**Background**

Hydrology offices, water utilities and hydraulic laboratories keep paper records of water level in rivers, wells and flumes. They need a float-operated water level chart recorder that stands on a shelf over a stilling well, in a damp, unheated shelter without mains. An observer calls about once a month.

**Goals**

- Draw level against time at 1:1, each axis within 1%. Levels may swing by several metres.
- Show a reversal of level of 3 mm.
- Offer at least six chart periods, the shortest 12 hours, and an off setting.
- Run unattended for 30 days on supplies that can be bought locally.
- Let the observer change the chart and the supply, and set time and level, without tools.
- Allow coarser level scales later by exchanging a few pieces in the field.

**Constraints**

- Volume: 300 a year.
- Charts: existing printed sheets, 266 mm wide, with a locating slot at the left edge. The grid is 304.8 mm for level and 243.8 mm for time. The level grid repeats, so a trace may leave one edge and go on at the other. The pen must reach the whole time grid.
- Float line: the existing 1 mm stainless line with 4.5 mm beads every 152.4 mm. It hangs 19 mm beyond the right-hand edge of the shelf, with which the instrument stands flush.
- Wells: 250 mm bore. Everything that hangs must pass freely.
- Space for the closed instrument: 450 mm long, 300 mm deep, 300 mm high.
- Mass: at most 8 kg complete. One person carries it closed, in one hand.
- A snagged line may pull with 50 N without damage.

The maker is a small instrument firm with turning, milling, sheet-metal and assembly shops. It can call on foundries, die casters, moulders, extruders, spinners, gear cutters, grinders, printers of plastic and metal parts, platers, spring makers and electronics assemblers.

**Design reasoning**

**Level round a drum, time along it**

The level swings by metres and the chart is only 304.8 mm high, so the first question is which axis the float drives. If the float moves the pen and a clock moves the paper, the pen runs out of travel after 304.8 mm and needs a reversing mechanism. If the float turns a drum with the chart round it, the level has no end stop and the trace simply goes round again. A clock then draws the pen along the drum. I take the second.

The drum is a 97 mm aluminium tube, 270 mm long with a 1.5 mm wall. Over 0.2 mm paper it measures π × 97.4 = 306.0 mm round. Garter springs hold the chart's edges and a pin takes its slot.

**Three beads to a turn**

The beads are 152.4 mm apart, so a pulley must measure a whole number of pitches round. Two pitches (304.8 mm) would let the drum sit directly on the pulley shaft, with no gears, but the scale would then be fixed for good. I use three pitches and a pair of gears. The line runs at 72.75 mm radius, 457.1 mm round, with three pockets for the beads. Gears of 84 and 56 teeth, module 0.8, bring one drum turn to 457.1 / 1.5 = 304.7 mm of water. The chart moves 306.0 mm, which is 0.4% too much.

The gear centres are 56 mm apart. A 60:80 pair fits the same centres and gives 1:2; 28:112 gives 1:6. The shaft gear is held by a knurled nut and driven by a pin. The drum runs on two centre pins, and the left one slides back 9 mm so that the drum lifts out. The gears are brass, hobbed, with 0.12 mm of backlash, which is 0.26 mm at the chart.

The pulley is clamped between a flange and a cup washer by another knurled nut. Slacken it, turn the drum to the present level, tighten it: that is the level setting.

The float is a copper can of 116 mm under a 127 mm lid. Of a 3 mm change, backlash takes 0.26 mm; the other 2.74 mm act on 10,570 mm² and give 0.28 N. At a reversal, friction has to be overcome both ways, so the train may take 0.14 N at the line, or 10 N mm at the shaft. That is why everything between float and chart runs on miniature ball bearings. A stainless counterweight of about 0.22 kg keeps some 2.1 N in the line. Float and weight hang 145.5 mm apart and span 220 mm.

The line hangs outside the shelf, so the pulley overhangs. Its shaft runs in two 8 mm bearings with centres 19 mm apart, and the line lies 26.5 mm beyond the outer one. The pulley turns freely, so a 50 N snag pulls in both falls and loads the shaft with 100 N. That puts 100 × 45.5 / 19 = 240 N on the outer bearing. At the retaining-ring groove, 7 mm in diameter, it gives 100 × 23.3 / 33.7 = 69 MPa. The axis is 95.25 mm up, so the 160 mm pulley clears a bench by 15 mm when the instrument is set down.

**A pen that may be pushed**

The observer must push the pen to the starting time by hand. A lead screw would need a nut that opens. A cable with one turn round a drive drum simply slips, so I use that. The carriage rests on two 6 mm stainless rods, and a 0.5 mm cable runs over a guide pulley in each upright.

Two springs at the carriage keep the cable tight. Each has 6 coils of 0.5 mm wire at 3.5 mm mean diameter, which gives about 2.1 N/mm; stretched by 1.9 mm, it pulls 4 N. The cable is crimped on a jig to 0.5 mm, which is worth 0.5 N. At a friction of 0.15 the loop slips at about 3.5 N. The motor could pull 100 mN m / 5.4 mm = 18.5 N, so the slip also protects its gearing at the stops.

The price is that the carriage springs back after a reset. At a friction of 0.3 the slip force is 5.9 N, and the two springs give 1.4 mm. The left stop holds the pen 9.2 mm from the sheet's left edge, because the 2 mm garter spring there ends at 5.6 mm and the ramps reach 3.3 mm to each side of the nib. The pen therefore starts at 10.6 mm at the latest. Springs of 13 coils would give 3.0 mm and a start at 12.2 mm, 1.1 mm inside a grid centred on the sheet. The stops are 248.8 mm apart, which leaves 247.4 mm for a 243.8 mm grid.

The pen holder swings on two pivot screws and rests by its own weight. Curved ramps beside the nib, 0.5 mm above the paper, press down the chart's lap whichever way the drum turns.

**Six cells round a motor**

Clockwork would need change wheels for each chart period. A crystal, a small controller and a geared stepper need only an eight-place switch: off and seven speeds. At one step a second and 6000 steps a turn, 12 hours make 7.2 turns of 33.9 mm, or 244.3 mm, which is 0.2% over.

The motor takes 0.8 W. Six D cells hold roughly 9 V × 12 Ah = 108 Wh, which over 30 days allows 0.15 W on average. The windings must therefore be live for less than 0.19 s in each second, and the gearing holds the pen between steps.

With the motor behind a block of cells, the timer would be about 25 mm deeper, and so would the base and cover. I lay the cells in a U with the motor and board in the middle, in a case 78.5 mm deep. The case is moulded in ABS: 14 cradle ribs, bosses and cell stops come out of the tool in one piece, with even 2.5 mm walls and draft. A sponge gasket seals the joint. A sliding plate catches five pin heads, so the cells come out without tools.

D cells are 59.5 to 61.5 mm long. Each lies between two leaves of full-hard 301 strip, 8 × 0.25 mm and 14.4 mm from boss to ridge, which gives 2 N/mm. A long cell presses each leaf by 1.65 mm, and six of them push the cover with 20 N. A short one still presses each by 0.65 mm, or 1.3 N; leaves 1.5 mm lower would miss it by 0.85 mm at each end. A finger on a cell may press a leaf 2.4 mm down to its stop. That gives 1.5 × 193,000 × 0.25 × 2.4 / 14.4² = 840 MPa, and the strip yields at about 965 MPa.

**Frame and cover**

Timer, rods and drum stand one behind the other and take 225 mm; the cover is 230 mm inside. The base and the two uprights are sand-cast in A356 and machined only at their seats, holes and cable windows. That suits 300 a year and asks for draft, round corners and 1.5 to 2 mm of stock. The uprights are separate because the shouldered rods have to go in between them. Shafts, pins and pulleys are turned. The cover is 1.5 mm aluminium sheet, folded, with welded corners, and is held by two bought draw latches. Its right side has a 36 mm slot that drops past the shaft housing, so the pulley stays on.

Bearings, motor, switch, cells, pen, handle, latches and standard fasteners are bought.

**Putting it together**

The left upright goes on the base, then the rods and stop collar, then the right upright with its shaft and gear. The drum goes on the fixed pin and the sliding pin is pushed home. The finished timer is bolted down. The carriage is laid on the rods with its cable, and the pulley follows. Float, weight and line are hung on site.

**Against the brief**

- Level scale within 1%: met, +0.4%.
- Time within 1%: +0.2% by calculation; creep of the cable is to be tested.
- Level range: met, since nothing stops the drum.
- 3 mm reversal: to be tested against the 10 N mm allowance.
- Chart periods: missed until the board's circuit and program are designed. They must turn the switch's places into seven step rates and off, the shortest period being 12 hours and the longest at least 30 days, and keep the pulses short enough for the cells.
- Whole time grid: met by calculation for a printed grid that begins 10.6 to 14.2 mm from the sheet's left edge; to be tested. After a reset the pen covers 10.6 to 258 mm, and a grid centred on the sheet runs from 11.1 to 254.9 mm.
- 30 days: to be tested, with short cells too. The 12 Ah is for a warm room, so the pulse length must be worked out from what the cells give at the shelter's lowest temperature.
- Damp: not shown yet. The timer has gaskets and O-rings, but the cover's slot lets moist air reach the chart. A coating for the board must be specified with its circuit, and paper, ink and seals tried in damp air.
- No tools for chart, supply, time or level: met.
- Coarser scales: provided for, but only the 1:1 gears are designed. About 1:12 would put the drive pin outside the small gear's root.
- Line 19 mm beyond the edge: met.
- Well: met, 220 mm in 250 mm.
- Space: met, 400 × 255 × 285 mm over pulley shaft, studs and handle.
- Mass: estimated at 6.6 kg; to be weighed.
- One-hand carrying: met. The handle leaves 50 mm under the bow and 118 mm between its legs, for a whole hand; a low one with 18 mm would take only the fingertips. One latch alone, rated 250 N, would carry the instrument's 65 N. The carriage only rests on its rods and can fall off if the instrument is tipped. A keeper under the rods isn't in the model yet and must be added; until then the instrument must stay upright.
- 50 N snag: the shaft's 69 MPa compares with a yield of about 240 MPa for 303 steel, and the bearing's 240 N with a static rating of about 0.55 kN, so both loads are low; the line's grip in its clamps and the float's thin soldered lid, which takes the same pull, are to be tested.

One weak spot is in making: the shaft's two bearing seats are cut from opposite sides, so the second must be centred on the first one's bore.

In the model that follows, the board is still bare and the carriage has no keeper, and both hold up its release. Please tell me how far from the left edge your printed grid begins.

design.py (build123d, millimetres) builds the pieces and their assembly, and ends with product, the parts list, where each made piece names the folder of its shop programs. Its other words: bodies: what moves as one, the first standing still; joins: how the copies of a body hold; joints: a tree, each at 0 in the pose drawn; flexible: thin and springy; stops: copies that meet at the end of a range; couples: gears, screws, belts and cables; springs: their two ends; cables: drawn only; order: each copy with the way it comes from, and how far; show: about six seconds of the product at work; stands: false if it is held, hung or bolted down; mounted: what a wall, door or bench holds; prop: only held or worked on; in_place: wound, tied or threaded where it sits; yearly: how many are made in a year; spec: the ratings, loads, sizes and flows of such a product. Part 1 of 2:

FILE: design.py
"""Float-operated water level chart recorder with a battery quartz timer."""
from math import acos, asin, atan2, cos, degrees, pi, radians, sin, sqrt, tan

from build123d import *


def toward(start, length, angle):
    return (start[0] + length * cos(radians(angle)), start[1] + length * sin(radians(angle)))


def both(half):
    """The corners of a right half, then their mirror images."""
    return half + [(-x, *rest) for x, *rest in reversed(half) if x]


# Base
BASE_L, BASE_W, LEDGE_Z, DECK_Z, PAD_Z = 362, 241.3, 46, 50, 51.5
REBATE, SKIRT, SKIRT_Z, DECK, LEG_FOOT, LEG_TOP = 7, 9, 34, 5, 12, 21
DRAFT, CAST_STOCK = 1.5, 2
PADS = [(139, -9, 173, 80), (-173, -36, -120, 80), (-107, -108, 107, -40), (-58, -45, 58, -26)]  # x0, y0, x1, y1
BOSS_D, BOSS_Z, STUD_Z = 16, 42, 40  # bosses under the deck
FEET = [(x * (BASE_L - LEG_FOOT) / 2, y * (BASE_W - LEG_FOOT) / 2) for x, y in ((-1, -1), (1, -1), (1, 1), (-1, 1))]
FOOT_THREAD = 10  # each foot is tapped M5 for a screw that comes up through the shelf
TOOL_HOLES, TOOL_HOLE_D = [(-90, 98), (90, 98), (0, 10)], 5.5  # they hold the casting on the mill, and stay empty
FOOT_BOLTS = [(x, y) for x in (-46, 46) for y in (-58, -41)]
SPARE_BOLTS = [(-93, -63), (93, -63)]  # they blank two spare holes in the pad
INCH_D, COARSE, FINE = 6.35, 25.4 / 20, 25.4 / 32  # 1/4-20 UNC at the timer, 1/4-32 UNEF on the pulley shaft

# Uprights, rods and carriage
LEFT_X, RIGHT_X, RIM, WEB, SOLE_W, SOLE_H = -156, 159, 12, 5, 22, 6
LEFT_SEAT, RIGHT_SEAT, PIN_SEAT, HOUSING_END = -145.8, 152, -149, 176  # x of the machined faces
UPRIGHT_FRONT, UPRIGHT_BACK, SOLE_SCREWS = -2, 72, (5, 65)  # screwed on from below
UPRIGHT_BOLTS = [(x, y) for x in (LEFT_X, RIGHT_X) for y in SOLE_SCREWS]
CABLE_Y, ROD_Z, ROD_GAP, ROD_D, ROD_END_D = -10, 142, 26, 6, 5
RODS = [(CABLE_Y - ROD_GAP / 2, ROD_Z), (CABLE_Y + ROD_GAP / 2, ROD_Z)]
GUIDE_Z, GUIDE_D, GUIDE_SLOT, AXLE_D, AXLE_L, CHEEK_Y = 132, 14, (6, 27), 3, 20, -21  # guide pulleys; their slots pass the cable
AXLE_SEAT_D = AXLE_D - 0.01  # an undersize reamer for dowels
CABLE_D, CAPSTAN_D = 0.5, 10.3  # carriage cable and its drive drum
PEN_X, PEN_TRAVEL = 90, 248.8  # the chart's 9.6 in, and room for the carriage to spring back after a reset by hand
CARRIAGE_L, CARRIAGE_FRONT, CARRIAGE_BACK, CARRIAGE_TOP, CARRIAGE_FLOOR = 40, -19, 18, 8, 4.5  # from the middle between the rods
CHEEK_W, LUG_Z, LUG_BACK, NOTCH = 8, -6, -7, 6.1
PILLAR, PILLAR_X, PILLAR_TOP, PIVOT_Y, PIVOT_Z, PIVOT_D = 7, 16, 22, 14, 18, 2
REST_AT, REST_D, ARM_T, ARM_W = (5, 3), 4, 4, 14
POST_D, SPRING_D, SPRING_WIRE, SPRING_L, FERRULE_L, FERRULE_EYE = 3, 4, 0.5, 13.4, 6, (3.2, 1.6)
NIB_Y, NIB_R, HEAD_Z = 52, 0.8, 188
NECK_D, BEAD_ON_NECK, FORK_T, FORK_L, FORK_GAP, PRONG_W = 5, 5.7, 5, 18, 3.4, 3.5  # the pen snaps into its holder
RAMP_R, RAMP_L, RAMP_W, RAMP_GAP = 14, 14, 6.6, 0.5  # the paper ramp on each side of the nib, and its height over the chart

# Level drive: 84 teeth into 56 give a scale of 1:1
SHAFT = (BASE_W / 2 - 108, 95.25)
MODULE, SHAFT_TEETH, DRUM_TEETH, GEAR_T, BACKLASH, MESH = 0.8, 84, 56, 3, 0.06, 30
DRUM = toward(SHAFT, MODULE * (SHAFT_TEETH + DRUM_TEETH) / 2, MESH)
GEAR_X, GEAR_BORE, GEAR_SCREW_R, SEAT_D, DRIVE_PIN_R = 145, 20, 15, 7, 7  # seats, screws and pin of the gears
DRUM_D, DRUM_WALL, DRUM_L, CHART_T, BAND_D, CHART_PIN_AT = 97, 1.5, 270, 0.2, 2, 2.5
BANDS_X = (-130.4, 128.5)  # the left one lies close to the chart's pin, clear of the pen's ramps
CENTRE_D, CENTRE_BOSS, HOUSING_D = 10, 22, 26  # the drum's centre pins and the shaft's housing
SHAFT_BEARING, DRUM_BEARING = (8, 10.6, 11, 16, 5), (6, 8.2, 8.6, 13, 5)  # 688 and 686: bore, rings, outside, width
SHAFT_SEAT_D, DRUM_SEAT_D = SHAFT_BEARING[3] - 0.01, DRUM_BEARING[3] - 0.01  # bored M7
LINE_X, LINE_R, LINE_D, PULLEY_D, BEAD_D, BEAD_Z = BASE_L / 2 + 19, 72.75, 1, 160, 4.5, 45
LINE_END_Z, CLAMP_L, CLAMP_W, CLAMP_T, CLAMP_EYE, CLAMP_BAR = -128, 54, 20, 3, (11, 18), 4
CLAMP_SCREWS = [(-5, -10), (5, -10)]
RING_R, RING_WIRE, EYE_D, EYE_DROP = 6, 1.6, 3.2, 3.5
FLOAT_D, FLOAT_H, FLOAT_T, FLOAT_R, LID_D, LID_H, LID_HOLE = 116, 44.5, 0.8, 5, 127, 8, 5.1
BRIM_D, BRIM_H, VENT_D, VENT_Z = LID_D - 2 * FLOAT_T - 0.2, 6, 2.1, 30  # the can's brim laps inside the lid; its vent is plugged last

# Cover
COVER_L, COVER_W, COVER_H, COVER_T, COVER_GAP = 354, 233.3, 182.6, 1.5, 0.2  # its top edges are bends of 3 mm
COVER_AT, SLOT_W, HANDLE_SPAN, CATCH_Z, CATCH_RIVETS = (27, 251), 36, 150, 22, 26
BAIL_AT, BAIL_W, BAIL_WIRE, BAIL_PRELOAD = (0, -2, 6), 16, 2, 1.5  # the pivot of a catch's bail, and how far its spring gives when shut

# Timer, in its own frame: x across, y up from its underside, z forward from its back
TIMER_Y, TIMER_Z, TIMER_DEEP, WALL, LIP, TAPER = -31, 61, 78.5, 2.5, 3, 1
CASE = both([(36, 0), (40, 17), (61.5, 25), (78, 93), (38, 106)])
JOINT_Z, GASKET_T = 42, 3  # both gaskets are soft closed-cell EPDM sponge, ASTM D1056 2A1: 25 kPa at a quarter of squeeze
RIDGE, SQUEEZE, KNOB_SQUEEZE = (0.4, 1.8), 1.1, 0.8  # only a narrow ridge presses into each, so that latch and knob go lightly
LEAD_IN = 2  # the cover's mouth flares over the cells
RECESS, RECESS_DEEP = both([(24, 85), (42, 112)]), 12
CELL_D, CELL_L, CELL_PITCH = 34.2, 61.5, 34.8  # IEC LR20 (D)
CELL_Z, LOW_CELL = (TIMER_DEEP - CELL_L) / 2, (CELL_PITCH / 2, 20)
CELLS = both([LOW_CELL, toward(LOW_CELL, CELL_PITCH, 38), toward(toward(LOW_CELL, CELL_PITCH, 38), CELL_PITCH, 76.5)])
CHAIN = CELLS[3:] + CELLS[:3]  # from top left round to top right
LINKS = [((a[0] + b[0]) / 2, (a[1] + b[1]) / 2, degrees(atan2(b[1] - a[1], b[0] - a[0]))) for a, b in zip(CHAIN, CHAIN[1:])]
PEG_OUT, PEG_Z = 8.6, 20  # pegs over the gaps between the lower cells
CRADLE_T, CRADLE_Z = 2.8, 56  # ribs that carry the cells well past their middles and guide the cover
CRADLES = [(0, -125, 24), (0, -47, 26), (1, -103, 24), (1, -45, 23), (2, -134, 23.5), (2, -50, 26), (2, 72, 24)]  # cell, angle, reach from the cell's axis
SEAT_Z, STOP_Z, CONTACT_T, CONTACT_W, CONTACT_ROOT, CONTACT_TIP, CONTACT_R, CONTACT_HOLE = 5.5, 7.5, 0.25, 8, 4, 3, 1.3, 2.4
LATCH_PINS, PIN_BOSS_Z = both([(0, 44), (25, 50), (33.5, 65)]), 10
TOMMY_Z, TOMMY_D = 62, 2
PLATE, PLATE_T, LATCH_THROW, RIVET_AT = both([(36, 37, 3), (43.5, 77, 3)]), 1.5, 4, (12, 70)
KEYHOLE_D, KEYHOLE_W, RIVET_D, RIVET_DEEP, PIN_HOLE = 5, 2.9, 3.2, 8, 4.7  # the rivet's hole is blind
RIVET_L = RIVET_DEEP + PLATE_T + 0.1
MOTOR_AT, MOTOR_EARS, MOTOR_L, KNOB_AT = (0, 63), 35, 24.5, (0, 94)
GLAND_D, GLAND = 12.8, 1.2  # the seat for the O-ring under the motor
BOARD, BOARD_Z, BOARD_T = (58, 46, 79), 32, 1.6  # width, height, middle
BOARD_SCREWS = both([(24, 73), (24, 97)])
BATTERY_PADS, MOTOR_PADS = [(-22, 61), (-18.5, 61)], [(2.5 * k, 61) for k in range(-2, 3)]
FOOT_T, FOOT_W, FOOT_FRONT, FOOT_TAB, FOOT_TOP, FOOT_SCREWS = 3, 112, -67, 72, 54, both([(12, 41)])

# Turned pieces, step by step from z = 0: (diameter, length) or (diameter, length, chamfer)
STUD = [(5.03, 9), (7, 4), (13, 3, 1)]  # the shank is knurled
ROD = [(ROD_END_D - 0.03, 13), (ROD_D, RIGHT_SEAT - LEFT_SEAT), (ROD_END_D - 0.03, 13)]
COLLAR = [(14, 6)], [(6.1, 6)]
GUIDE = [(17, 1, 0.2), (17, 1, 0.8), (GUIDE_D, 1), (17, 1, 0.8), (17, 1, 0.2)], [(3.1, 5, 0.2)]
POST = [(4, 1, 0.2), (2.4, 2), (4, 6, 0.2), (POST_D + 0.02, 3.5, 0.2)]  # the shank is knurled
PIVOT_SCREW = [(PIVOT_D - 0.04, 3, 0.2), (3, 10.5, 0.6), (2.2, 2), (6, 3)]
PIN_TIP, PIN_FLAT = (5.98, 4, 0.5), (3.8, 14.5, 28)  # the flat of the sliding pin: from the axis, start, end
THUMB_L, THUMB_NECK = 12, 3  # the thumb screw, and the plain neck that DIN 653 leaves under its head
SLIDING_PIN = [(13, 8, 0.5), (CENTRE_D - 0.03, 21), (8, 1), PIN_TIP]
FIXED_PIN = [PIN_TIP, (8, 1), (13, RIGHT_SEAT - GEAR_X - GEAR_T - 1), (CENTRE_D - 0.03, 15, 0.5)]  # its collar lies against the upright
SPIGOT_D = DRUM_D - 2 * DRUM_WALL - 0.3  # room for epoxy in the drawn tube
LEFT_END = [(24, 5), (102, 3, 0.5), (SPIGOT_D, 8, 0.5)], [(DRUM_SEAT_D, 5), (11, 3), (88, 8)]
RIGHT_END = [(SPIGOT_D, 8, 0.5), (DRUM_D, 3), (40, 7), (GEAR_BORE - 0.03, GEAR_T)], [(88, 8), (11, 8), (DRUM_SEAT_D, 5)]
SHAFT_NECK_D, FLANGE_SCREW_Z = 6.2, 6  # the pulley flange slides on, and its set screw bites in a neck of the shaft
PULLEY_SHAFT = [(INCH_D, 7.2, 0.6), (5.2, 1.6), (SEAT_D - 0.03, 2.7, 0.4), (SEAT_D + 0.03, 4), (7.99, 24.7, 0.1), (7, 0.95), (7.9, 8.35, 0.1),
                (SEAT_D - 0.02, 3.5), (SHAFT_NECK_D, 5), (SEAT_D - 0.02, 11.5, 0.4), (5.2, 2), (INCH_D, 11, 0.6)]  # knurled under the gear flange
GEAR_FLANGE = [(20, 3.5), (10, 0.5, 0.1)], [(SEAT_D, 4, 0.1)]
GEAR_NUT = [(12, 3), (20, 3), (10, 2.5)], [(INCH_D, 8.5, 0.1)]
PULLEY_FLANGE = [(14, 12.5), (40, 3)], [(SEAT_D, 15.5, 0.1)]
GROOVE_W = 5.6  # wider than a bead, which meets only the pocket in its floor
PULLEY = [(PULLEY_D, 1.7, 0.5), (2 * LINE_R - LINE_D, GROOVE_W), (PULLEY_D, 1.7, 0.5), (104, 1), (49, 1)], [(134, 6, 0.5), (SEAT_D, 5)]
CUP_WASHER = [(42, 2.2, 0.2), (42, 0.8, 0.8)], [(36, 1.8, 0.2), (6.5, 1.2, 0.2)]
PULLEY_NUT = [(16, 2), (24, 5, 0.5)], [(INCH_D, 7, 0.1)]
CAPSTAN = [(15, 1.5), (CAPSTAN_D, 10), (15, 14.5)], [(5, 26)]  # the cable's loop walks 3.6 along the barrel in one chart
LATCH_PIN = [(3, 4, 0.4), (2.2, 1.8), (6, TIMER_DEEP - WALL - PIN_BOSS_Z - 0.5), (4.4, 0.8, 0.1), (PIN_HOLE - 1.6, 1.4), (4.4, 0.5, 0.1),
             (2.4, PLATE_T + 0.3), (4.4, 1.5, 0.4)]  # thread, relief, pillar, groove for an O-ring, neck, head
FLOAT_EYE = [(5, 3), (16, 2, 0.5), (7, 9, 1)]
WEIGHT = [(22, 40, 1.5), (22, 35, 7), (7, 8, 1)]


def length(steps):
    return sum(step[1] for step in steps)


def contour(steps, bore=False):
    """The corners (radius, z) of a stepped outside or bore, with every outer edge chamfered."""
    corners, z, way = [], 0, -1 if bore else 1
    radii = [1000 if bore else 0, *(step[0] / 2 for step in steps), 1000 if bore else 0]
    for (_, long, *size), before, r, after in zip(steps, radii, radii[1:], radii[2:]):
        first, last = (max(0, min(size[0] if size else 0.3, way * (r - other))) for other in (before, after))
        corners += [(r - way * first, z), (r, z + first), (r, z + long - last), (r - way * last, z + long)]
        z += long
    corners = list(dict.fromkeys((round(r, 3), round(z, 3)) for r, z in corners))
    return [b for a, b, c in zip([(0, 0), *corners], corners, [*corners[1:], (0, 0)]) if not a[0] == b[0] == c[0]]


def turned(outside, inside=None):
    with BuildPart() as piece:
        with BuildSketch(Plane.XZ):
            Polygon(*contour(outside), *reversed(contour(inside, True) if inside else [(0, 0), (0, length(outside))]), align=None)
        revolve(axis=Axis.Z)
    return piece.part


def outline(corners, radius=0):
    """A face through corners (x, y) or (x, y, radius)."""
    with BuildSketch() as sketch:
        Polygon(*(corner[:2] for corner in corners), align=None)
        for x, y, *own in corners:
            if r := own[0] if own else radius:
                fillet(sketch.vertices().sort_by_distance((x, y, 0))[0], r)
    face = sketch.face()
    return face if face.normal_at().Z > 0 else -face


def grown(corners, by):
    """The corners of an anticlockwise polygon whose sides have moved out."""
    points, moved = [Vector(corner[:2]) for corner in corners], []
    for a, b, c in zip(points[-1:] + points, points, points[1:] + points[:1]):
        m, n = ((q - p).normalized().cross(Vector(0, 0, 1)) for p, q in ((a, b), (b, c)))
        moved.append(tuple(b + (m + n) * by / (1 + m.dot(n)))[:2])
    return moved


def drafted(corners, z0, z1, draft, radius=0):
    """A prism that has its corners at z0, and narrows toward z1 by the draft angle."""
    ends = [[(*p, c[2] if len(c) > 2 else radius) for p, c in zip(grown(corners, -by), corners)] for by in (0, abs(z1 - z0) * tan(radians(draft)))]
    return Solid.make_loft([outline(end).outer_wire().moved(Pos(Z=z)) for end, z in zip(ends, (z0, z1))], ruled=True)


def oblong(x0, y0, x1, y1):
    return [(x0, y0), (x1, y0), (x1, y1), (x0, y1)]


def centred(long, wide):
    return oblong(-long / 2, -wide / 2, long / 2, wide / 2)


def round_at(places, d, z0, z1, mode=Mode.ADD, draft=0):
    """Bosses, pins or holes along z in the piece that is being built; d holds at z0."""
    end = d - 2 * abs(z1 - z0) * tan(radians(draft))
    with Locations(*(Plane((x, y, z0), x_dir=(1, 0, 0), z_dir=(0, 0, z1 - z0)) for x, y, *_ in places)):
        if draft:
            Cone(d / 2, end / 2, abs(z1 - z0), align=ON_FACE, mode=mode)
        else:
            Cylinder(d / 2, abs(z1 - z0), align=ON_FACE, mode=mode)


def drilled(at, along, d, depth, tap_drill=None, full=None):
    """A drilled hole with its point; where it is tapped, d reaches to depth and the tap drill to full."""
    core, full = tap_drill or d, full or depth
    with Locations(Plane(at, z_dir=along)):
        Cylinder(d / 2, depth, align=ON_FACE, mode=CUT)
        Cylinder(core / 2, full, align=ON_FACE, mode=CUT)
        with Locations((0, 0, full)):
            Cone(core / 2, 0, core / 2 / tan(radians(59)), align=ON_FACE, mode=CUT)


ON_FACE, CUT, MIDDLE = (Align.CENTER, Align.CENTER, Align.MIN), Mode.SUBTRACT, [(0, 0)]


# ---- Frame
def base_casting():
    """The base as it leaves the sand, with stock on pads, bosses and feet."""
    with BuildPart() as casting:
        add(drafted(centred(BASE_L, BASE_W), LEDGE_Z, -CAST_STOCK, 1, 2))
        add(drafted(centred(BASE_L - 2 * REBATE, BASE_W - 2 * REBATE), LEDGE_Z, DECK_Z, 3, 2))
        for pad in PADS:
            add(drafted(oblong(*pad), DECK_Z, PAD_Z + CAST_STOCK, 5, 2))
        room = drafted(centred(BASE_L - 2 * SKIRT, BASE_W - 2 * SKIRT), DECK_Z - DECK, -2 * CAST_STOCK, -1, 5)
        add(room.fillet(3, room.faces().sort_by(Axis.Z)[-1].edges()), mode=CUT)
        for plane, half in ((Plane.XZ, BASE_L / 2), (Plane.YZ, BASE_W / 2)):
            with BuildSketch(plane):
                add(outline(both([(half - LEG_FOOT + 1, -2 * CAST_STOCK, 0), (half - LEG_TOP, SKIRT_Z, 6)])))
            extrude(amount=BASE_L, both=True, mode=CUT)
        round_at(UPRIGHT_BOLTS + SPARE_BOLTS + FOOT_BOLTS, BOSS_D + 2, DECK_Z - DECK, BOSS_Z - CAST_STOCK, draft=20)
    return casting.part


def make_base():
    with BuildPart() as base:
        add(base_casting())
        split(bisect_by=Plane.XY.offset(PAD_Z), keep=Keep.BOTTOM)
        split(bisect_by=Plane.XY, keep=Keep.TOP)
        round_at(UPRIGHT_BOLTS + SPARE_BOLTS + FOOT_BOLTS, BOSS_D + 4, 0, BOSS_Z, CUT)
        round_at(TOOL_HOLES, TOOL_HOLE_D, DECK_Z - DECK, DECK_Z, CUT)
        for x, y in FEET:
            drilled((x, y, 0), (0, 0, 1), 5, FOOT_THREAD, 4.2, FOOT_THREAD + 2.5)
        round_at(UPRIGHT_BOLTS, 5.5, BOSS_Z, PAD_Z, CUT)
        round_at(FOOT_BOLTS + SPARE_BOLTS, INCH_D, BOSS_Z, PAD_Z, CUT)
        for side in (-1, 1):
            drilled((0, side * BASE_W / 2, STUD_Z), (0, -side, 0), 5, SKIRT + 2)
    return base.part


# The uprights lie in their own frame: x to the back, y up, z to the right.
UPRIGHT = [(UPRIGHT_FRONT, PAD_Z + 1, 0), (UPRIGHT_BACK, PAD_Z + 1, 0), (UPRIGHT_BACK, 133, 11), (0, 152, 50), (-31, 150, 7), (-31, 135, 6),
           (CHEEK_Y, 135, 2), (CHEEK_Y, 113, 3), (UPRIGHT_FRONT, 113, 4)]
PANEL = [(12, 63), (58, 63), (58, 104), (45, 112), (45, 132), (12, 140)]
AXLE_HOLE, SET_HOLE = ((CHEEK_Y - 1, GUIDE_Z, 0), (1, 0, 0)), ((UPRIGHT_BACK + 1, DRUM[1], 0), (-1, 0, 0))


def upright_bosses(left):
    """Place, diameter and the z of the machined face."""
    if left:
        return [(rod, 12, LEFT_SEAT - LEFT_X) for rod in RODS] + [(DRUM, CENTRE_BOSS - 2, way * (PIN_SEAT - LEFT_X)) for way in (1, -1)]
    inner = RIGHT_SEAT - RIGHT_X
    return [(rod, 12, inner) for rod in RODS] + [(DRUM, CENTRE_BOSS - 2, inner), (DRUM, CENTRE_BOSS - 2, -inner),
                                                 (SHAFT, HOUSING_D, inner), (SHAFT, HOUSING_D, HOUSING_END - RIGHT_X)]


def upright_casting(left):
    with BuildPart() as casting:
        for way in (1, -1):
            add(drafted(UPRIGHT, 0, way * RIM / 2, DRAFT))
            add(drafted(oblong(UPRIGHT_FRONT - 3, PAD_Z - CAST_STOCK, UPRIGHT_BACK + 3, PAD_Z + SOLE_H), 0, way * SOLE_W / 2, DRAFT, 1.5))
            panel = drafted(PANEL, way * RIM / 2, way * WEB / 2, 25, 5)
            add(panel.fillet(2, panel.faces().sort_by(Axis.Z)[0 if way > 0 else -1].edges()), mode=CUT)
        for at, d, z in upright_bosses(left):
            round_at([at], d, 0, z + CAST_STOCK * z / abs(z) * 0.75, draft=DRAFT)
    return casting.part

def make_upright(left):
    with BuildPart() as upright:
        add(upright_casting(left))
        split(bisect_by=Plane.ZX.offset(PAD_Z), keep=Keep.TOP)
        for at, d, z in upright_bosses(left):
            round_at([at], d + 1, z, z + 3 * z / abs(z), CUT)
        round_at(RODS, ROD_END_D, -RIM * 2, RIM * 2, CUT)
        round_at([DRUM], CENTRE_D, -RIM * 2, RIM * 2, CUT)
        with BuildSketch():
            with Locations((CABLE_Y, GUIDE_Z)):
                RectangleRounded(*GUIDE_SLOT, 2.2)
        extrude(amount=RIM * 2, both=True, mode=CUT)
        if not left:
            *_, outside, wide = SHAFT_BEARING
            round_at([SHAFT], outside - 2, -RIM * 2, RIM * 2, CUT)
            for x in (RIGHT_SEAT, HOUSING_END - wide):
                round_at([SHAFT], SHAFT_SEAT_D, x - RIGHT_X, x - RIGHT_X + wide, CUT)
        drilled(*AXLE_HOLE, AXLE_SEAT_D, AXLE_L + 3)
        drilled(*SET_HOLE, 4, CENTRE_BOSS / 2)
        for y in SOLE_SCREWS:
            drilled((y, PAD_Z, 0), (0, 1, 0), 5, 12.5, 4.2, 15)
    return upright.part


def make_left_upright():
    return make_upright(True)


def make_right_upright():
    return make_upright(False)


def make_stud():
    return turned(STUD)


def make_rod():
    return turned(ROD)


def with_cross_hole(piece, z, d, through=False):
    """A turned piece with a hole along x, to its axis or right through."""
    with BuildPart() as done:
        add(piece)
        drilled((-30 if through else 30, 0, z), (1 if through else -1, 0, 0), d, 60 if through else 30)
    return done.part


def make_collar():
    return with_cross_hole(turned(*COLLAR), length(COLLAR[0]) / 2, 3)


def make_guide_pulley():
    return turned(*GUIDE)

# ---- Drum and level drive
def make_sliding_pin():
    """The thumb screw bears on a sunk flat: its marks stay clear of the bore, and the flat's end keeps the pin from coming out."""
    flat, start, end = PIN_FLAT
    with BuildPart() as pin:
        add(turned(SLIDING_PIN))
        with BuildSketch(Plane.XZ):
            add(outline(oblong(flat, start, CENTRE_D, end)))
        extrude(amount=CENTRE_D, both=True, mode=CUT)
    return pin.part


def make_fixed_pin():
    return turned(FIXED_PIN)


def make_drum_tube():
    with BuildPart() as tube:
        add(ring(DRUM_D, DRUM_D - 2 * DRUM_WALL, DRUM_L))
        drilled((DRUM_D / 2, 0, CHART_PIN_AT), (-1, 0, 0), 2.1, 3)
    return tube.part


def make_left_end():
    with BuildPart() as end:
        add(turned(*LEFT_END))
        drilled((DRUM_D / 2, 0, length(LEFT_END[0][:2]) + CHART_PIN_AT), (-1, 0, 0), 2, 7)
    return end.part


def make_right_end():
    with BuildPart() as end:
        add(turned(*RIGHT_END))
        round_at(both([(GEAR_SCREW_R, 0)]), 3, length(RIGHT_END[0][:1]), length(RIGHT_END[0]), CUT)
    return end.part


def gear(teeth, bore):
    """A spur gear with 20 degree involute teeth, the first on the x axis."""
    pitch = MODULE * teeth / 2
    base, root, tip = pitch * cos(radians(20)), pitch - 1.25 * MODULE, pitch + MODULE
    roll = lambda r: tan(acos(base / r)) - acos(base / r)
    half = lambda r: degrees((pi * MODULE - 2 * BACKLASH) / (4 * pitch) + roll(pitch) - roll(r))
    at = lambda r, side, turn=0: toward((0, 0), r, turn + side * half(r))
    with BuildLine() as tooth:
        for side in (-1, 1):
            ThreePointArc(at(root, side), at(pitch, side), at(tip, side))
        Line(at(tip, -1), at(tip, 1))
        Line(at(root, 1), at(root, -1, 360 / teeth))
    with BuildPart() as wheel:
        with BuildSketch():
            add(Face(Wire([edge.rotate(Axis.Z, 360 * k / teeth) for k in range(teeth) for edge in tooth.edges()])))
            Circle(bore / 2, mode=CUT)
        extrude(amount=GEAR_T)
    return wheel.part


def make_drum_gear():
    with BuildPart() as wheel:
        add(gear(DRUM_TEETH, GEAR_BORE))
        with Locations(*((x, y, GEAR_T) for x, y in both([(GEAR_SCREW_R, 0)]))):
            CounterSinkHole(1.7, 3.4, counter_sink_angle=90)
    return wheel.part


def make_shaft_gear():
    with BuildPart() as wheel:
        add(gear(SHAFT_TEETH, SEAT_D))
        round_at([(DRIVE_PIN_R, 0)], 2.1, 0, GEAR_T, CUT)
    return wheel.part


def make_pulley_shaft():
    return turned(PULLEY_SHAFT)


def make_gear_flange():
    with BuildPart() as flange:
        add(turned(*GEAR_FLANGE))
        round_at([(DRIVE_PIN_R, 0)], 2, 0, length(GEAR_FLANGE[0]), CUT)
    return flange.part


def make_gear_nut():
    return turned(*GEAR_NUT)


def make_pulley_flange():
    return with_cross_hole(turned(*PULLEY_FLANGE), FLANGE_SCREW_Z, 3)


POCKETS = [180 + degrees((SHAFT[1] - BEAD_Z) / LINE_R) + 120 * k for k in range(3)]  # the beads of the line are 6 in apart
GROOVE_Z, POCKET_D, POCKET_DEEP = PULLEY[0][0][1] + GROOVE_W / 2, 5.2, 10


def make_float_pulley():
    with BuildPart() as pulley:
        add(turned(*PULLEY))
        for angle in POCKETS:
            drilled((*toward((0, 0), PULLEY_D / 2, angle), GROOVE_Z), (*toward((0, 0), -1, angle), 0), POCKET_D, POCKET_DEEP)
    return pulley.part


def make_cup_washer():
    return turned(*CUP_WASHER)


def make_pulley_nut():
    return turned(*PULLEY_NUT)


# ---- Float and counterweight
def make_line_clamp():
    """The line is wound in a figure of eight under the heads of two screws; it is left out there, so they sit 1 mm deeper."""
    with BuildPart() as clamp:
        with BuildSketch():
            with Locations((0, -CLAMP_L / 2)):
                RectangleRounded(CLAMP_W, CLAMP_L, 8)
            with Locations((0, CLAMP_BAR - CLAMP_L + CLAMP_EYE[1] / 2)):
                SlotOverall(CLAMP_EYE[1], CLAMP_EYE[0], 90, mode=CUT)
        extrude(amount=CLAMP_T)
        round_at(CLAMP_SCREWS, 3, 0, CLAMP_T, CUT)
    return clamp.part


def spun(inside):
    """A shell of the float's sheet round the line (r, z, radius) of its inner face."""
    with BuildPart() as shell:
        with BuildSketch(Plane.XZ):
            with BuildLine():
                FilletPolyline(*(p[:2] for p in inside), radius=[p[2] for p in inside[1:-1]])
                offset(amount=FLOAT_T, side=Side.RIGHT)
            make_face()
        revolve(axis=Axis.Z)
    return shell.part


CAN = [(0, FLOAT_T), (FLOAT_D / 2 - FLOAT_T, FLOAT_T, FLOAT_R), (FLOAT_D / 2 - FLOAT_T, FLOAT_H - BRIM_H, 3 * FLOAT_T),
       (BRIM_D / 2 - FLOAT_T, FLOAT_H - BRIM_H, 2 * FLOAT_T), (BRIM_D / 2 - FLOAT_T, FLOAT_H)]
LID = [(LID_HOLE / 2, FLOAT_T), (LID_D / 2 - FLOAT_T, FLOAT_T, 2 * FLOAT_T), (LID_D / 2 - FLOAT_T, LID_H)]


def make_float_can():
    with BuildPart() as can:
        add(spun(CAN))
        drilled((0, FLOAT_D / 2, VENT_Z), (0, -1, 0), VENT_D, 2)
    return can.part


def make_float_lid():
    return spun(LID)


def make_float_eye():
    return with_cross_hole(turned(FLOAT_EYE), length(FLOAT_EYE) - EYE_DROP, EYE_D, True)


def make_counterweight():
    return with_cross_hole(turned(WEIGHT), length(WEIGHT) - EYE_DROP, EYE_D, True)


# ---- Carriage and pen
def make_carriage():
    with BuildPart() as carriage:
        with BuildSketch(Plane.YZ):
            front, notch = CARRIAGE_FRONT, (-ROD_GAP / 2 - NOTCH / 2, -ROD_GAP / 2 + NOTCH / 2)
            Polygon((front, LUG_Z), (notch[0], LUG_Z), (notch[0], ROD_D / 2), (notch[1], ROD_D / 2), (notch[1], LUG_Z), (LUG_BACK, LUG_Z),
                    (LUG_BACK, ROD_D / 2), (CARRIAGE_BACK, ROD_D / 2), (CARRIAGE_BACK, CARRIAGE_TOP), (front, CARRIAGE_TOP), align=None)
        extrude(amount=CARRIAGE_L / 2, both=True)
        with BuildSketch(Plane.XY.offset(CARRIAGE_FLOOR)):
            Rectangle(CARRIAGE_L - 2 * CHEEK_W, 2 * CARRIAGE_L)
        extrude(amount=-RIM, mode=CUT)
        with BuildSketch(Plane.XY.offset(CARRIAGE_TOP)):
            with Locations(*both([(PILLAR_X, PIVOT_Y)])):
                RectangleRounded(PILLAR, PILLAR, 2)
        extrude(amount=PILLAR_TOP - CARRIAGE_TOP)
        round_at([REST_AT], REST_D, CARRIAGE_TOP, PIVOT_Z - ARM_T / 2)
        round_at(MIDDLE, POST_D, CARRIAGE_FLOOR, CARRIAGE_TOP, CUT)
        drilled((-CARRIAGE_L, PIVOT_Y, PIVOT_Z), (1, 0, 0), 3, 2 * CARRIAGE_L)
    return carriage.part


def make_spring_post():
    return turned(POST)


def make_cable_spring():
    return ring(SPRING_D, SPRING_D - 2 * SPRING_WIRE, SPRING_L)


def make_pivot_screw():
    return turned(PIVOT_SCREW)


PIVOT = (CABLE_Y + PIVOT_Y, ROD_Z + PIVOT_Z)
REACH, HEAD, BAR_L = NIB_Y - PIVOT[0], HEAD_Z - PIVOT[1], 2 * PILLAR_X - PILLAR - 1.2
NIB_Z = DRUM[1] + sqrt((DRUM_D / 2 + CHART_T + NIB_R) ** 2 - (DRUM[0] - NIB_Y) ** 2)  # the middle of the round tip


def make_pen_holder():
    """Its origin is on the pivot; its end is a fork that springs over the pen's bead. A curved ramp under each prong presses the chart's lap down."""
    centre = toward((DRUM[0] - PIVOT[0], DRUM[1] - PIVOT[1]), DRUM_D / 2 + CHART_T + RAMP_GAP + RAMP_R, degrees(atan2(NIB_Z - DRUM[1], NIB_Y - DRUM[0])))
    under = HEAD - FORK_T
    with BuildPart() as ramp:
        with BuildSketch(Plane.YZ):
            with Locations(centre):
                Circle(RAMP_R)
        extrude(amount=ARM_W / 2, both=True)
        with BuildSketch(Plane.XZ.offset(-REACH)):
            add(outline(both([(RAMP_W / 2, 0), (RAMP_W / 2, under - 8), (ARM_W / 2 - 1, under - 3), (ARM_W / 2 - 1, under)])))
        extrude(amount=RAMP_L / 2, both=True, mode=Mode.INTERSECT)
        round_at([(0, REACH)], BEAD_ON_NECK + 0.6, under, under - 7, CUT, 14)
    with BuildPart() as holder:
        with BuildSketch(Plane.YZ):
            add(outline([(-ARM_T / 2, 0, 0), (ARM_T / 2, 0, 0), (ARM_T / 2, 19, 2), (REACH - 8, under, 2), (REACH + 9, under, 1), (REACH + 9, HEAD, 0),
                         (REACH - 14, HEAD, 0), (-ARM_T / 2, 23, 1.5)]))
        extrude(amount=ARM_W / 2, both=True)
        add(ramp.part)
        Cylinder(2.75, BAR_L, rotation=(0, 90, 0))
        for side in (-1, 1):
            drilled((side * BAR_L / 2, 0, 0), (-side, 0, 0), PIVOT_D, 4)
        round_at([(0, REACH)], NECK_D, under, HEAD, CUT)
        with BuildSketch():
            with Locations((0, REACH)):
                SlotOverall(2 * FORK_L, FORK_GAP, 90)
            add(outline(oblong(PRONG_W - ARM_W / 2, REACH - FORK_L, ARM_W / 2 - PRONG_W, REACH - RAMP_L / 2 + 1), 1.5))
        extrude(amount=HEAD, mode=CUT)
    return holder.part


def make_pen():
    """A disposable fibre pen; the bead on its neck snaps through the holder."""
    with BuildPart() as pen:
        with BuildSketch():
            with Locations((0, -2)):
                RectangleRounded(11, 22, 1.5)
        extrude(amount=6)
        round_at(MIDDLE, NECK_D, 0, -FORK_T)
        round_at(MIDDLE, BEAD_ON_NECK, -FORK_T - 0.5, -FORK_T, draft=35)
        round_at(MIDDLE, BEAD_ON_NECK, -FORK_T - 0.5, -9, draft=14)
        with Locations((0, 0, NIB_Z - HEAD_Z)):
            Cone(NIB_R - 0.05, 1.8, HEAD_Z - NIB_Z - 9, align=ON_FACE)
            Sphere(NIB_R)
    return pen.part


# ---- Timer
COVER_Z, RIDGE_Z = JOINT_Z + GASKET_T + 0.1, JOINT_Z + GASKET_T - SQUEEZE
RIM_OUT, RIM_IN = grown(CASE, LIP + 0.7), grown(CASE, 0.7 - WALL)


def case_body(face, joint):
    """The outside of a case half, from its closed face to its joint."""
    with BuildPart() as body:
        add(drafted(CASE, face, joint, -TAPER, 3))
        fillet(body.faces().sort_by_distance((0, 50, face))[0].edges(), 1.5)
        add(drafted(RIM_OUT, joint, joint + WALL * (1 if face > joint else -1), TAPER, 3))
    return body.part


def case_room(face, joint):
    room = drafted(grown(CASE, -WALL), face + WALL * (1 if joint > face else -1), joint, -TAPER, 2)
    return room.fillet(0.8, room.faces().sort_by_distance((0, 50, face))[0].edges())


def cell_seats(links, face, way):
    """Bosses for the contacts, stops that keep them from being pressed flat, and pointed pegs between the cells."""
    round_at(CELLS, 4, face + way * WALL, face + way * STOP_Z, draft=2)
    round_at(links, 6, face + way * WALL, face + way * SEAT_Z, draft=2)
    round_at(links, 1.8, face + way * SEAT_Z, face + way * 0.9, CUT)
    pegs = [toward((x, y), PEG_OUT, angle + 90) for x, y, angle in LINKS[1:4]]
    round_at(pegs, 4.2, face + way * WALL, face + way * PEG_Z, draft=0.5)
    round_at(pegs, 3.8, face + way * PEG_Z, face + way * (PEG_Z + 4), draft=18)


def cradles():
    """Up to the joint the ribs run into the wall; beyond it they taper, just inside the cover."""
    with BuildPart() as ribs:
        for cell, angle, reach in CRADLES:
            rib = drafted(oblong(CELL_D / 2 + 0.1, -CRADLE_T / 2, reach, CRADLE_T / 2), WALL, CRADLE_Z, 0.5)
            add(Location(CELLS[cell], angle) * rib)
        mirror(about=Plane.YZ)
        add(drafted(grown(CASE, -1), WALL, JOINT_Z, 0, 2) + drafted(grown(CASE, 0.5 - WALL), JOINT_Z, CRADLE_Z, 3, 2), mode=Mode.INTERSECT)
    return ribs.part


def make_timer_housing():
    with BuildPart() as housing:
        add(case_body(0, JOINT_Z))
        add(case_room(0, JOINT_Z), mode=CUT)
        cell_seats(LINKS[:2] + LINKS[3:], 0, 1)
        round_at(LATCH_PINS, 8.2, WALL, PIN_BOSS_Z, draft=TAPER)
        round_at(LATCH_PINS, 4.04, PIN_BOSS_Z, WALL, CUT, 0.5)
        round_at(FOOT_SCREWS, 7.6, WALL, 14, draft=TAPER)
        round_at(FOOT_SCREWS, 2.9, 0, 11.5, CUT, 0.5)
        round_at(BOARD_SCREWS, 7, WALL, BOARD_Z, draft=TAPER)
        round_at(BOARD_SCREWS, 2.4, BOARD_Z, BOARD_Z - 9, CUT, 0.5)
        round_at(BOARD_SCREWS, 3.8, 0, BOARD_Z - 11, CUT, TAPER)
        add(cradles())
        round_at([MOTOR_AT], 9.2, 0, WALL, CUT)
        round_at([MOTOR_AT], GLAND_D, WALL - GLAND, WALL, CUT)
        round_at(both([(MOTOR_EARS / 2, MOTOR_AT[1])]), 3.4, 0, WALL, CUT)
    return housing.part


def recess(wall=0):
    return drafted(grown(RECESS, wall), TIMER_DEEP - RECESS_DEEP - wall, TIMER_DEEP + 1, -3, 2)


def cover_room():
    return (case_room(TIMER_DEEP, COVER_Z) + drafted(grown(CASE, LEAD_IN - WALL), COVER_Z, COVER_Z + 5, 20, 2)).cut(recess(WALL))


def make_timer_cover():
    with BuildPart() as cover:
        add(case_body(TIMER_DEEP, COVER_Z))
        add(recess(), mode=CUT)
        add(cover_room(), mode=CUT)
        add(drafted(grown(CASE, RIDGE[1]), COVER_Z, RIDGE_Z, 10, 3).cut(drafted(grown(CASE, RIDGE[0]), COVER_Z, RIDGE_Z, -10, 3)))
        round_at([RIVET_AT], 7, TIMER_DEEP - WALL, TIMER_DEEP - RIVET_DEEP - 2, draft=TAPER)
        round_at([RIVET_AT], RIVET_D - 0.05, TIMER_DEEP, TIMER_DEEP - RIVET_DEEP, CUT)
        cell_seats(LINKS[::2], TIMER_DEEP, -1)
        for places, d in (([KNOB_AT], 12.8), (LATCH_PINS, PIN_HOLE)):
            round_at(places, d, COVER_Z, TIMER_DEEP, CUT)
        round_at(LATCH_PINS, PIN_HOLE + 0.6, TIMER_DEEP - WALL, TIMER_DEEP - WALL + 0.5, CUT, 35)  # lead-in for the O-rings
        with Locations((*KNOB_AT, TIMER_DEEP - RECESS_DEEP)):
            with PolarLocations(7.8, 8):
                Box(1.6, 0.7, 0.8, mode=CUT)  # a tick for each place of the selector
    return cover.part


def make_case_gasket():
    with BuildPart() as gasket:
        with BuildSketch():
            add(outline(RIM_OUT, 3))
            add(outline(RIM_IN, 2), mode=CUT)
        extrude(amount=GASKET_T)
    return gasket.part


KNOB_GASKET = (18.4, 12.4)


def make_knob_gasket():
    return ring(*KNOB_GASKET, GASKET_T)

def make_latch_plate():
    """Slid to the right, its keyholes let the pin heads go."""
    with BuildPart() as plate:
        with BuildSketch():
            add(outline(PLATE))
            with Locations(*((x - LATCH_THROW / 2, y) for x, y in LATCH_PINS)):
                SlotCenterToCenter(LATCH_THROW, KEYHOLE_W, mode=CUT)
            with Locations((RIVET_AT[0] - LATCH_THROW / 2 + 0.25, RIVET_AT[1])):
                SlotOverall(LATCH_THROW + RIVET_D + 0.5, RIVET_D + 1, mode=CUT)
            with Locations(*((x - LATCH_THROW, y) for x, y in LATCH_PINS)):
                Circle(KEYHOLE_D / 2, mode=CUT)
        extrude(amount=PLATE_T)
    return plate.part


def make_latch_pin():
    """A tommy bar in the cross hole tightens it."""
    return with_cross_hole(turned(LATCH_PIN), TOMMY_Z, TOMMY_D, True)


CONTACT_RISE, CONTACT_SPRING = CELL_Z - SEAT_Z - CONTACT_T + 0.15, 1.5  # under a full-length cell, and how much higher a free leaf stands


def contact_arm(pressed):
    """A leaf is made with a level tip, which a cell tilts down."""
    rise, drop = (CONTACT_RISE, 0.6) if pressed else (CONTACT_RISE + CONTACT_SPRING, 0)
    return [(CONTACT_ROOT, 0), (CELL_PITCH / 2, rise), (CELL_PITCH / 2 + CONTACT_TIP, rise - drop)]


def contact(path):
    """A leaf that presses on a cell's end with the ridge near its tip."""
    with BuildPart() as leaf:
        with BuildSketch(Plane.XZ):
            with BuildLine():
                FilletPolyline(*path, radius=CONTACT_R)
                offset(amount=CONTACT_T, side=Side.LEFT)
            make_face()
        extrude(amount=CONTACT_W / 2, both=True)
        round_at(MIDDLE, CONTACT_HOLE, 0, CONTACT_T, CUT)
    return leaf.part


def make_bridge_contact(pressed=False):
    return contact(sorted(both(contact_arm(pressed))))


def make_end_contact(pressed=False):
    return contact([(-8, 0), *contact_arm(pressed)])


def make_board():
    with BuildPart() as board:
        with BuildSketch():
            with Locations((0, BOARD[2])):
                Rectangle(*BOARD[:2])
        extrude(amount=BOARD_T)
        round_at(BOARD_SCREWS, 3.2, 0, BOARD_T, CUT)
    return board.part


KNOB_Z, KNOB_GRIP, KNOB_SCREW_Z, KNOB_RIDGE, KNOB_GASKET_Z = 50, 13.5, 6, 15, TIMER_DEEP - RECESS_DEEP - WALL - GASKET_T


def flatted(d, flat, z0, z1, mode=Mode.ADD):
    """A round shaft or bore with one flat, toward +x, in the piece that is being built."""
    with BuildSketch(Plane.XY.offset(z0), mode=Mode.PRIVATE) as section:
        Circle(d / 2)
        split(bisect_by=Plane.YZ.offset(flat), keep=Keep.BOTTOM)
    extrude(section.sketch, z1 - z0, mode=mode)

def make_knob():
    collar, top = KNOB_GASKET_Z - 0.3 - KNOB_Z, TIMER_DEEP - 2 - KNOB_Z
    with BuildPart() as knob:
        round_at(MIDDLE, 12, 0, top)
        chamfer(knob.edges().sort_by(Axis.Z)[-1], 0.6)
        round_at(MIDDLE, 18, 0, collar)  # the hub seals behind the cover and holds a set screw
        round_at(MIDDLE, KNOB_RIDGE, 0, KNOB_GASKET_Z + KNOB_SQUEEZE - KNOB_Z)
        round_at([toward((0, 0), 6.2, 30 * k + 15) for k in range(12)], 1.8, top - 9, top, CUT)
        with Locations((0, 3, top)):
            Box(1, 6, 1.2, mode=CUT)  # pointer
        flatted(6.2, 1.7, 0, KNOB_GRIP + 1, CUT)
        drilled((9, 0, KNOB_SCREW_Z), (-1, 0, 0), 4, 8)
    return knob.part


CAPSTAN_SCREW_Z = 20.5


def make_drive_drum():
    return with_cross_hole(turned(*CAPSTAN), CAPSTAN_SCREW_Z, 3)


FOOT_BACK = TIMER_Y + FOOT_T
FOOT_SOLE = both([(FOOT_W / 2, FOOT_FRONT, 3), (FOOT_W / 2, TIMER_Y - FOOT_T, 3)])
FOOT_LEG_H = TIMER_Z + FOOT_TOP - PAD_Z


def make_timer_foot():
    """A sole, and a leg bent up from it behind the housing."""
    with BuildPart() as foot:
        with BuildSketch():
            add(outline(FOOT_SOLE))
            with Locations(*FOOT_BOLTS):
                Circle(3.5, mode=CUT)
        extrude(amount=FOOT_T)
        with BuildSketch(Plane.YZ):
            add(outline([(TIMER_Y - 3 * FOOT_T, 0), (FOOT_BACK, 0, 2 * FOOT_T), (FOOT_BACK, FOOT_LEG_H), (TIMER_Y, FOOT_LEG_H), (TIMER_Y, FOOT_T, FOOT_T), (TIMER_Y - 3 * FOOT_T, FOOT_T)]))
        extrude(amount=FOOT_TAB / 2, both=True)
        for x, y in FOOT_SCREWS:
            drilled((x, FOOT_BACK, TIMER_Z + y - PAD_Z), (0, -1, 0), 4, FOOT_T)
    return foot.part


# ---- Cover
def make_cover():
    """Folded from one sheet, with welded corners. The slot clears the pulley shaft's housing."""
    x, y, t, bend = COVER_L / 2, COVER_W / 2, COVER_T, 2 * COVER_T
    with BuildPart() as cover:
        for plane, half, other, wide in ((Plane.YZ, y, x, x), (Plane.XZ, x, y, y - t - COVER_GAP)):
            with BuildSketch(plane):
                add(outline(both([(half, 0), (half, COVER_H, bend)])))
                add(outline(both([(half - t, 0), (half - t, COVER_H - t, t)])), mode=CUT)
            extrude(amount=other - bend, both=True)
            with BuildSketch(plane):
                with Locations(*both([(half - t / 2, (COVER_H - bend) / 2)])):
                    Rectangle(t, COVER_H - bend)
            extrude(amount=wide, both=True)
        with BuildSketch(Plane.YZ.offset(x)):
            with Locations((SHAFT[0], 0)):
                SlotCenterToCenter(2 * (SHAFT[1] - LEDGE_Z), SLOT_W, 90)
        extrude(amount=-t, mode=CUT)
        round_at(both([(HANDLE_SPAN / 2, 0)]), 4.5, COVER_H - t, COVER_H, CUT)
        for side in (-1, 1):
            drilled((side * CATCH_RIVETS / 2, -y, CATCH_Z), (0, 1, 0), 3.2, COVER_W)
    return cover.part


# ---- Bought parts
def ring(outside, bore, long):
    with BuildPart() as piece:
        round_at(MIDDLE, outside, 0, long)
        round_at(MIDDLE, bore, 0, long, CUT)
    return piece.part


def dowel(d, long):
    return turned([(d, long, d / 10)])


def make_grooved_pin():
    """The three ridges on its first half, which bite into the hole, are left off."""
    return dowel(2, 6)


def make_insert():
    with BuildPart() as piece:
        round_at(MIDDLE, 4, -6, 0)
        round_at(MIDDLE, 3, -6, 0, CUT)
    return piece.part


def screw(d, long, head=0, high=0):
    with BuildPart() as piece:
        round_at(MIDDLE, d, -long, 0)
        if head:
            round_at(MIDDLE, head, 0, high)
            fillet(piece.edges().sort_by(Axis.Z)[-1], high / 3)
    return piece.part


def hexagon(flats, high, d, long=0):
    """A nut, or with a length a bolt."""
    with BuildPart() as piece:
        with BuildSketch():
            RegularPolygon(flats / 2, 6, major_radius=False)
        extrude(amount=high)
        round_at(MIDDLE, d, 0, -long or high, Mode.ADD if long else CUT)
    return piece.part


def make_nylon_nut():
    with BuildPart() as nut:
        add(hexagon(7, 3.2, 4))
        add(ring(6.4, 4, 5))
    return nut.part


def make_countersunk_screw():
    with BuildPart() as piece:
        round_at(MIDDLE, 3, -8, 0)
        round_at(MIDDLE, 6.7, 0, -1.85, draft=45)
    return piece.part


def make_rivet():
    with BuildPart() as piece:
        add(screw(3, 3, 5.2, 1.8))
        round_at(MIDDLE, 5.2, -3, -4.8, draft=35)
    return piece.part


def make_snap_rivet():
    """It bottoms in its hole and leaves the plate free. The barbed ribs of its shank are left off."""
    return screw(RIVET_D, RIVET_L, 9, 1.5)


def make_cable_end():
    """A sleeve crimped on the cable. The spring's hook is closed through its flat eye."""
    outside, hole = FERRULE_EYE
    with BuildPart() as end:
        with BuildSketch(Plane.XZ):
            with Locations((0, (hole - SPRING_WIRE) / 2)):
                Circle(outside / 2)
                Circle(hole / 2, mode=CUT)
        extrude(amount=0.3, both=True)
        round_at(MIDDLE, 2, hole + 0.2, FERRULE_L)
    return end.part


def make_chart():
    """A sheet wrapped round the drum; its lap is left off."""
    with BuildPart() as chart:
        add(ring(DRUM_D + 2 * CHART_T, DRUM_D, DRUM_L - 4))
        drilled((DRUM_D / 2 + 1, 0, CHART_PIN_AT), (-1, 0, 0), 2.4, 3)
    return chart.part


def make_cell():
    with BuildPart() as cell:
        round_at(MIDDLE, CELL_D, 0, CELL_L - 1.5)
        fillet(cell.edges().filter_by(GeomType.CIRCLE), 1)
        round_at(MIDDLE, 9, 0, CELL_L)
    return cell.part


def make_motor():
    with BuildPart() as motor:
        with BuildSketch():
            SlotCenterToCenter(MOTOR_EARS, 7)
        extrude(amount=3)
        round_at(MIDDLE, 28, 0, MOTOR_L)
        round_at(MIDDLE, 9, -1.5, 0)
        round_at(both([(MOTOR_EARS / 2, 0)]), 3, 0, 3, CUT)
        round_at(MIDDLE, 5.05, -1.5, 8, CUT)
    return motor.part


def make_motor_shaft():
    with BuildPart() as shaft:
        round_at(MIDDLE, 4.98, -3, 8)
        flatted(4.98, 2, -16, -3)
    return shaft.part


def make_selector():
    with BuildPart() as switch:
        Box(13, 13, 11, align=ON_FACE)
        round_at(MIDDLE, 9, 11, 15)
        round_at(MIDDLE, 6.05, 5, 15, CUT)
    return switch.part


def make_selector_shaft():
    with BuildPart() as shaft:
        round_at(MIDDLE, 6, 5, KNOB_Z - BOARD_Z - BOARD_T)
        flatted(6, 1.5, 5, KNOB_Z - BOARD_Z - BOARD_T + KNOB_GRIP)
    return shaft.part


def make_handle():
    """It leaves 50 mm of height for a whole hand."""
    with BuildPart() as handle:
        with BuildLine(Plane.XZ) as bow:
            FilletPolyline((-67, -1), (-62, 53), (62, 53), (67, -1), radius=15)
        with BuildSketch(Plane(bow.wire() @ 0, x_dir=(0, 1, 0), z_dir=bow.wire() % 0)):
            Ellipse(4.5, 3)
        sweep(path=bow.wire())
        with BuildSketch():
            with Locations(*both([(HANDLE_SPAN / 2 - 2, 0)])):
                SlotOverall(22, 16)
        extrude(amount=2.5)
        split(bisect_by=Plane.XY, keep=Keep.TOP)
        round_at(both([(HANDLE_SPAN / 2, 0)]), 4.5, 0, 3, CUT)
    return handle.part


def make_catch():
    """A draw latch. Its lever is drawn shut, in one with its plate."""
    with BuildPart() as catch:
        with BuildSketch():
            SlotCenterToCenter(CATCH_RIVETS, 9)
        extrude(amount=1.5)
        with BuildSketch():
            RectangleRounded(12, 30, 3)
        extrude(amount=8.5)
        with Locations(BAIL_AT):
            Cylinder(BAIL_WIRE / 2 + 0.05, BAIL_W, rotation=(0, 90, 0), mode=CUT)
        round_at(both([(CATCH_RIVETS / 2, 0)]), 3.2, 0, 1.5, CUT)
    return catch.part


BAIL_L = LEDGE_Z + CATCH_Z + BAIL_AT[1] - STUD_Z + (STUD[1][0] + BAIL_WIRE) / 2 - BAIL_PRELOAD


def make_catch_bail():
    """With the cover on the base, it swings down and hooks under the neck of the stud."""
    path = outline(both([(BAIL_W / 2, 0, 1.5), (BAIL_W / 2, BAIL_L, 6)])).outer_wire()
    with BuildPart() as bail:
        with BuildSketch(Plane(path @ 0, z_dir=path % 0)):
            Circle(BAIL_WIRE / 2)
        sweep(path=path)
    return bail.part


# ---- Places
def across(x, at, turn=0):
    """z of the piece along +x, through the point (y, z)."""
    return Plane((x, *at), x_dir=(0, 1, 0), z_dir=(1, 0, 0)).location * Rot(Z=turn)


def in_timer(x, y, z):
    return (x, TIMER_Y - z, TIMER_Z + y)


TIMER, COVER, FLIP = Location(in_timer(0, 0, 0), (90, 0, 0)), Pos(*COVER_AT), Rot(X=180)
DRUM_TURN = MESH + 180 + 180 / DRUM_TEETH
SHAFT_X = GEAR_X - length(GEAR_NUT[0])
FLANGE_X = SHAFT_X + length(PULLEY_SHAFT[:7])
PULLEY_X = LINE_X - GROOVE_Z
WASHER_X = PULLEY_X + length(PULLEY[0])
CARRIAGE = Pos(PEN_X, CABLE_Y, ROD_Z)
CABLE_Z, HOOK = GUIDE_Z + (GUIDE_D + CABLE_D) / 2, SPRING_L - (POST[1][0] + SPRING_WIRE) / 2
EYES = [Location((PEN_X + side * HOOK, CABLE_Y, CABLE_Z + side * 0.3), (0, side * 90, 0)) for side in (-1, 1)]
SPRINGS = [at * Location((0, 0, -SPRING_L), (0, 0, 90)) for at in EYES]  # their inner hooks lie one over the other on the post's neck
PEN_LEAST = LEFT_SEAT + CARRIAGE_L / 2
COLLAR_X = PEN_LEAST + PEN_TRAVEL + CARRIAGE_L / 2
FLOAT_Y, WEIGHT_Y = SHAFT[0] - LINE_R, SHAFT[0] + LINE_R
RING_Z = LINE_END_Z - CLAMP_L + CLAMP_BAR - 4.95
EYE_TOP = RING_Z - 5.35 + EYE_DROP
LID_Z = EYE_TOP - length(FLOAT_EYE[1:])
CAN_Z = LID_Z - 3 * FLOAT_T - FLOAT_H
SHELF_Z = length(WEIGHT) - EYE_TOP  # all heights above count from the shelf, which lies so far over the counterweight's lower end
HANGERS = [Pos(LINE_X, FLOAT_Y), Pos(LINE_X, WEIGHT_Y) * Rot(Z=-90)]
CLAMPS = [hanger * across(-CLAMP_T / 2, (0, LINE_END_Z)) for hanger in HANGERS]
REAR_LINKS = [TIMER * Location((x, y, SEAT_Z), (0, 0, angle)) for x, y, angle in LINKS]
FRONT_LINKS = [TIMER * Location((x, y, TIMER_DEEP - SEAT_Z), (0, 0, angle)) * FLIP for x, y, angle in LINKS[::2]]
END_LINKS = [REAR_LINKS[0] * Rot(Z=180), REAR_LINKS[4]]
CATCHES = [COVER * Rot(Z=turn) * Location((0, -COVER_W / 2, CATCH_Z), (90, 0, 0)) for turn in (0, 180)]
BAILS = [at * Location(BAIL_AT, (-degrees(asin((BAIL_AT[2] - BAIL_WIRE / 2) / BAIL_L)), 0, 0)) for at in CATCHES]  # folded up against the cover
PIN_SEAL_Z = PIN_BOSS_Z + length(LATCH_PIN[2:4]) + LATCH_PIN[4][1] / 2
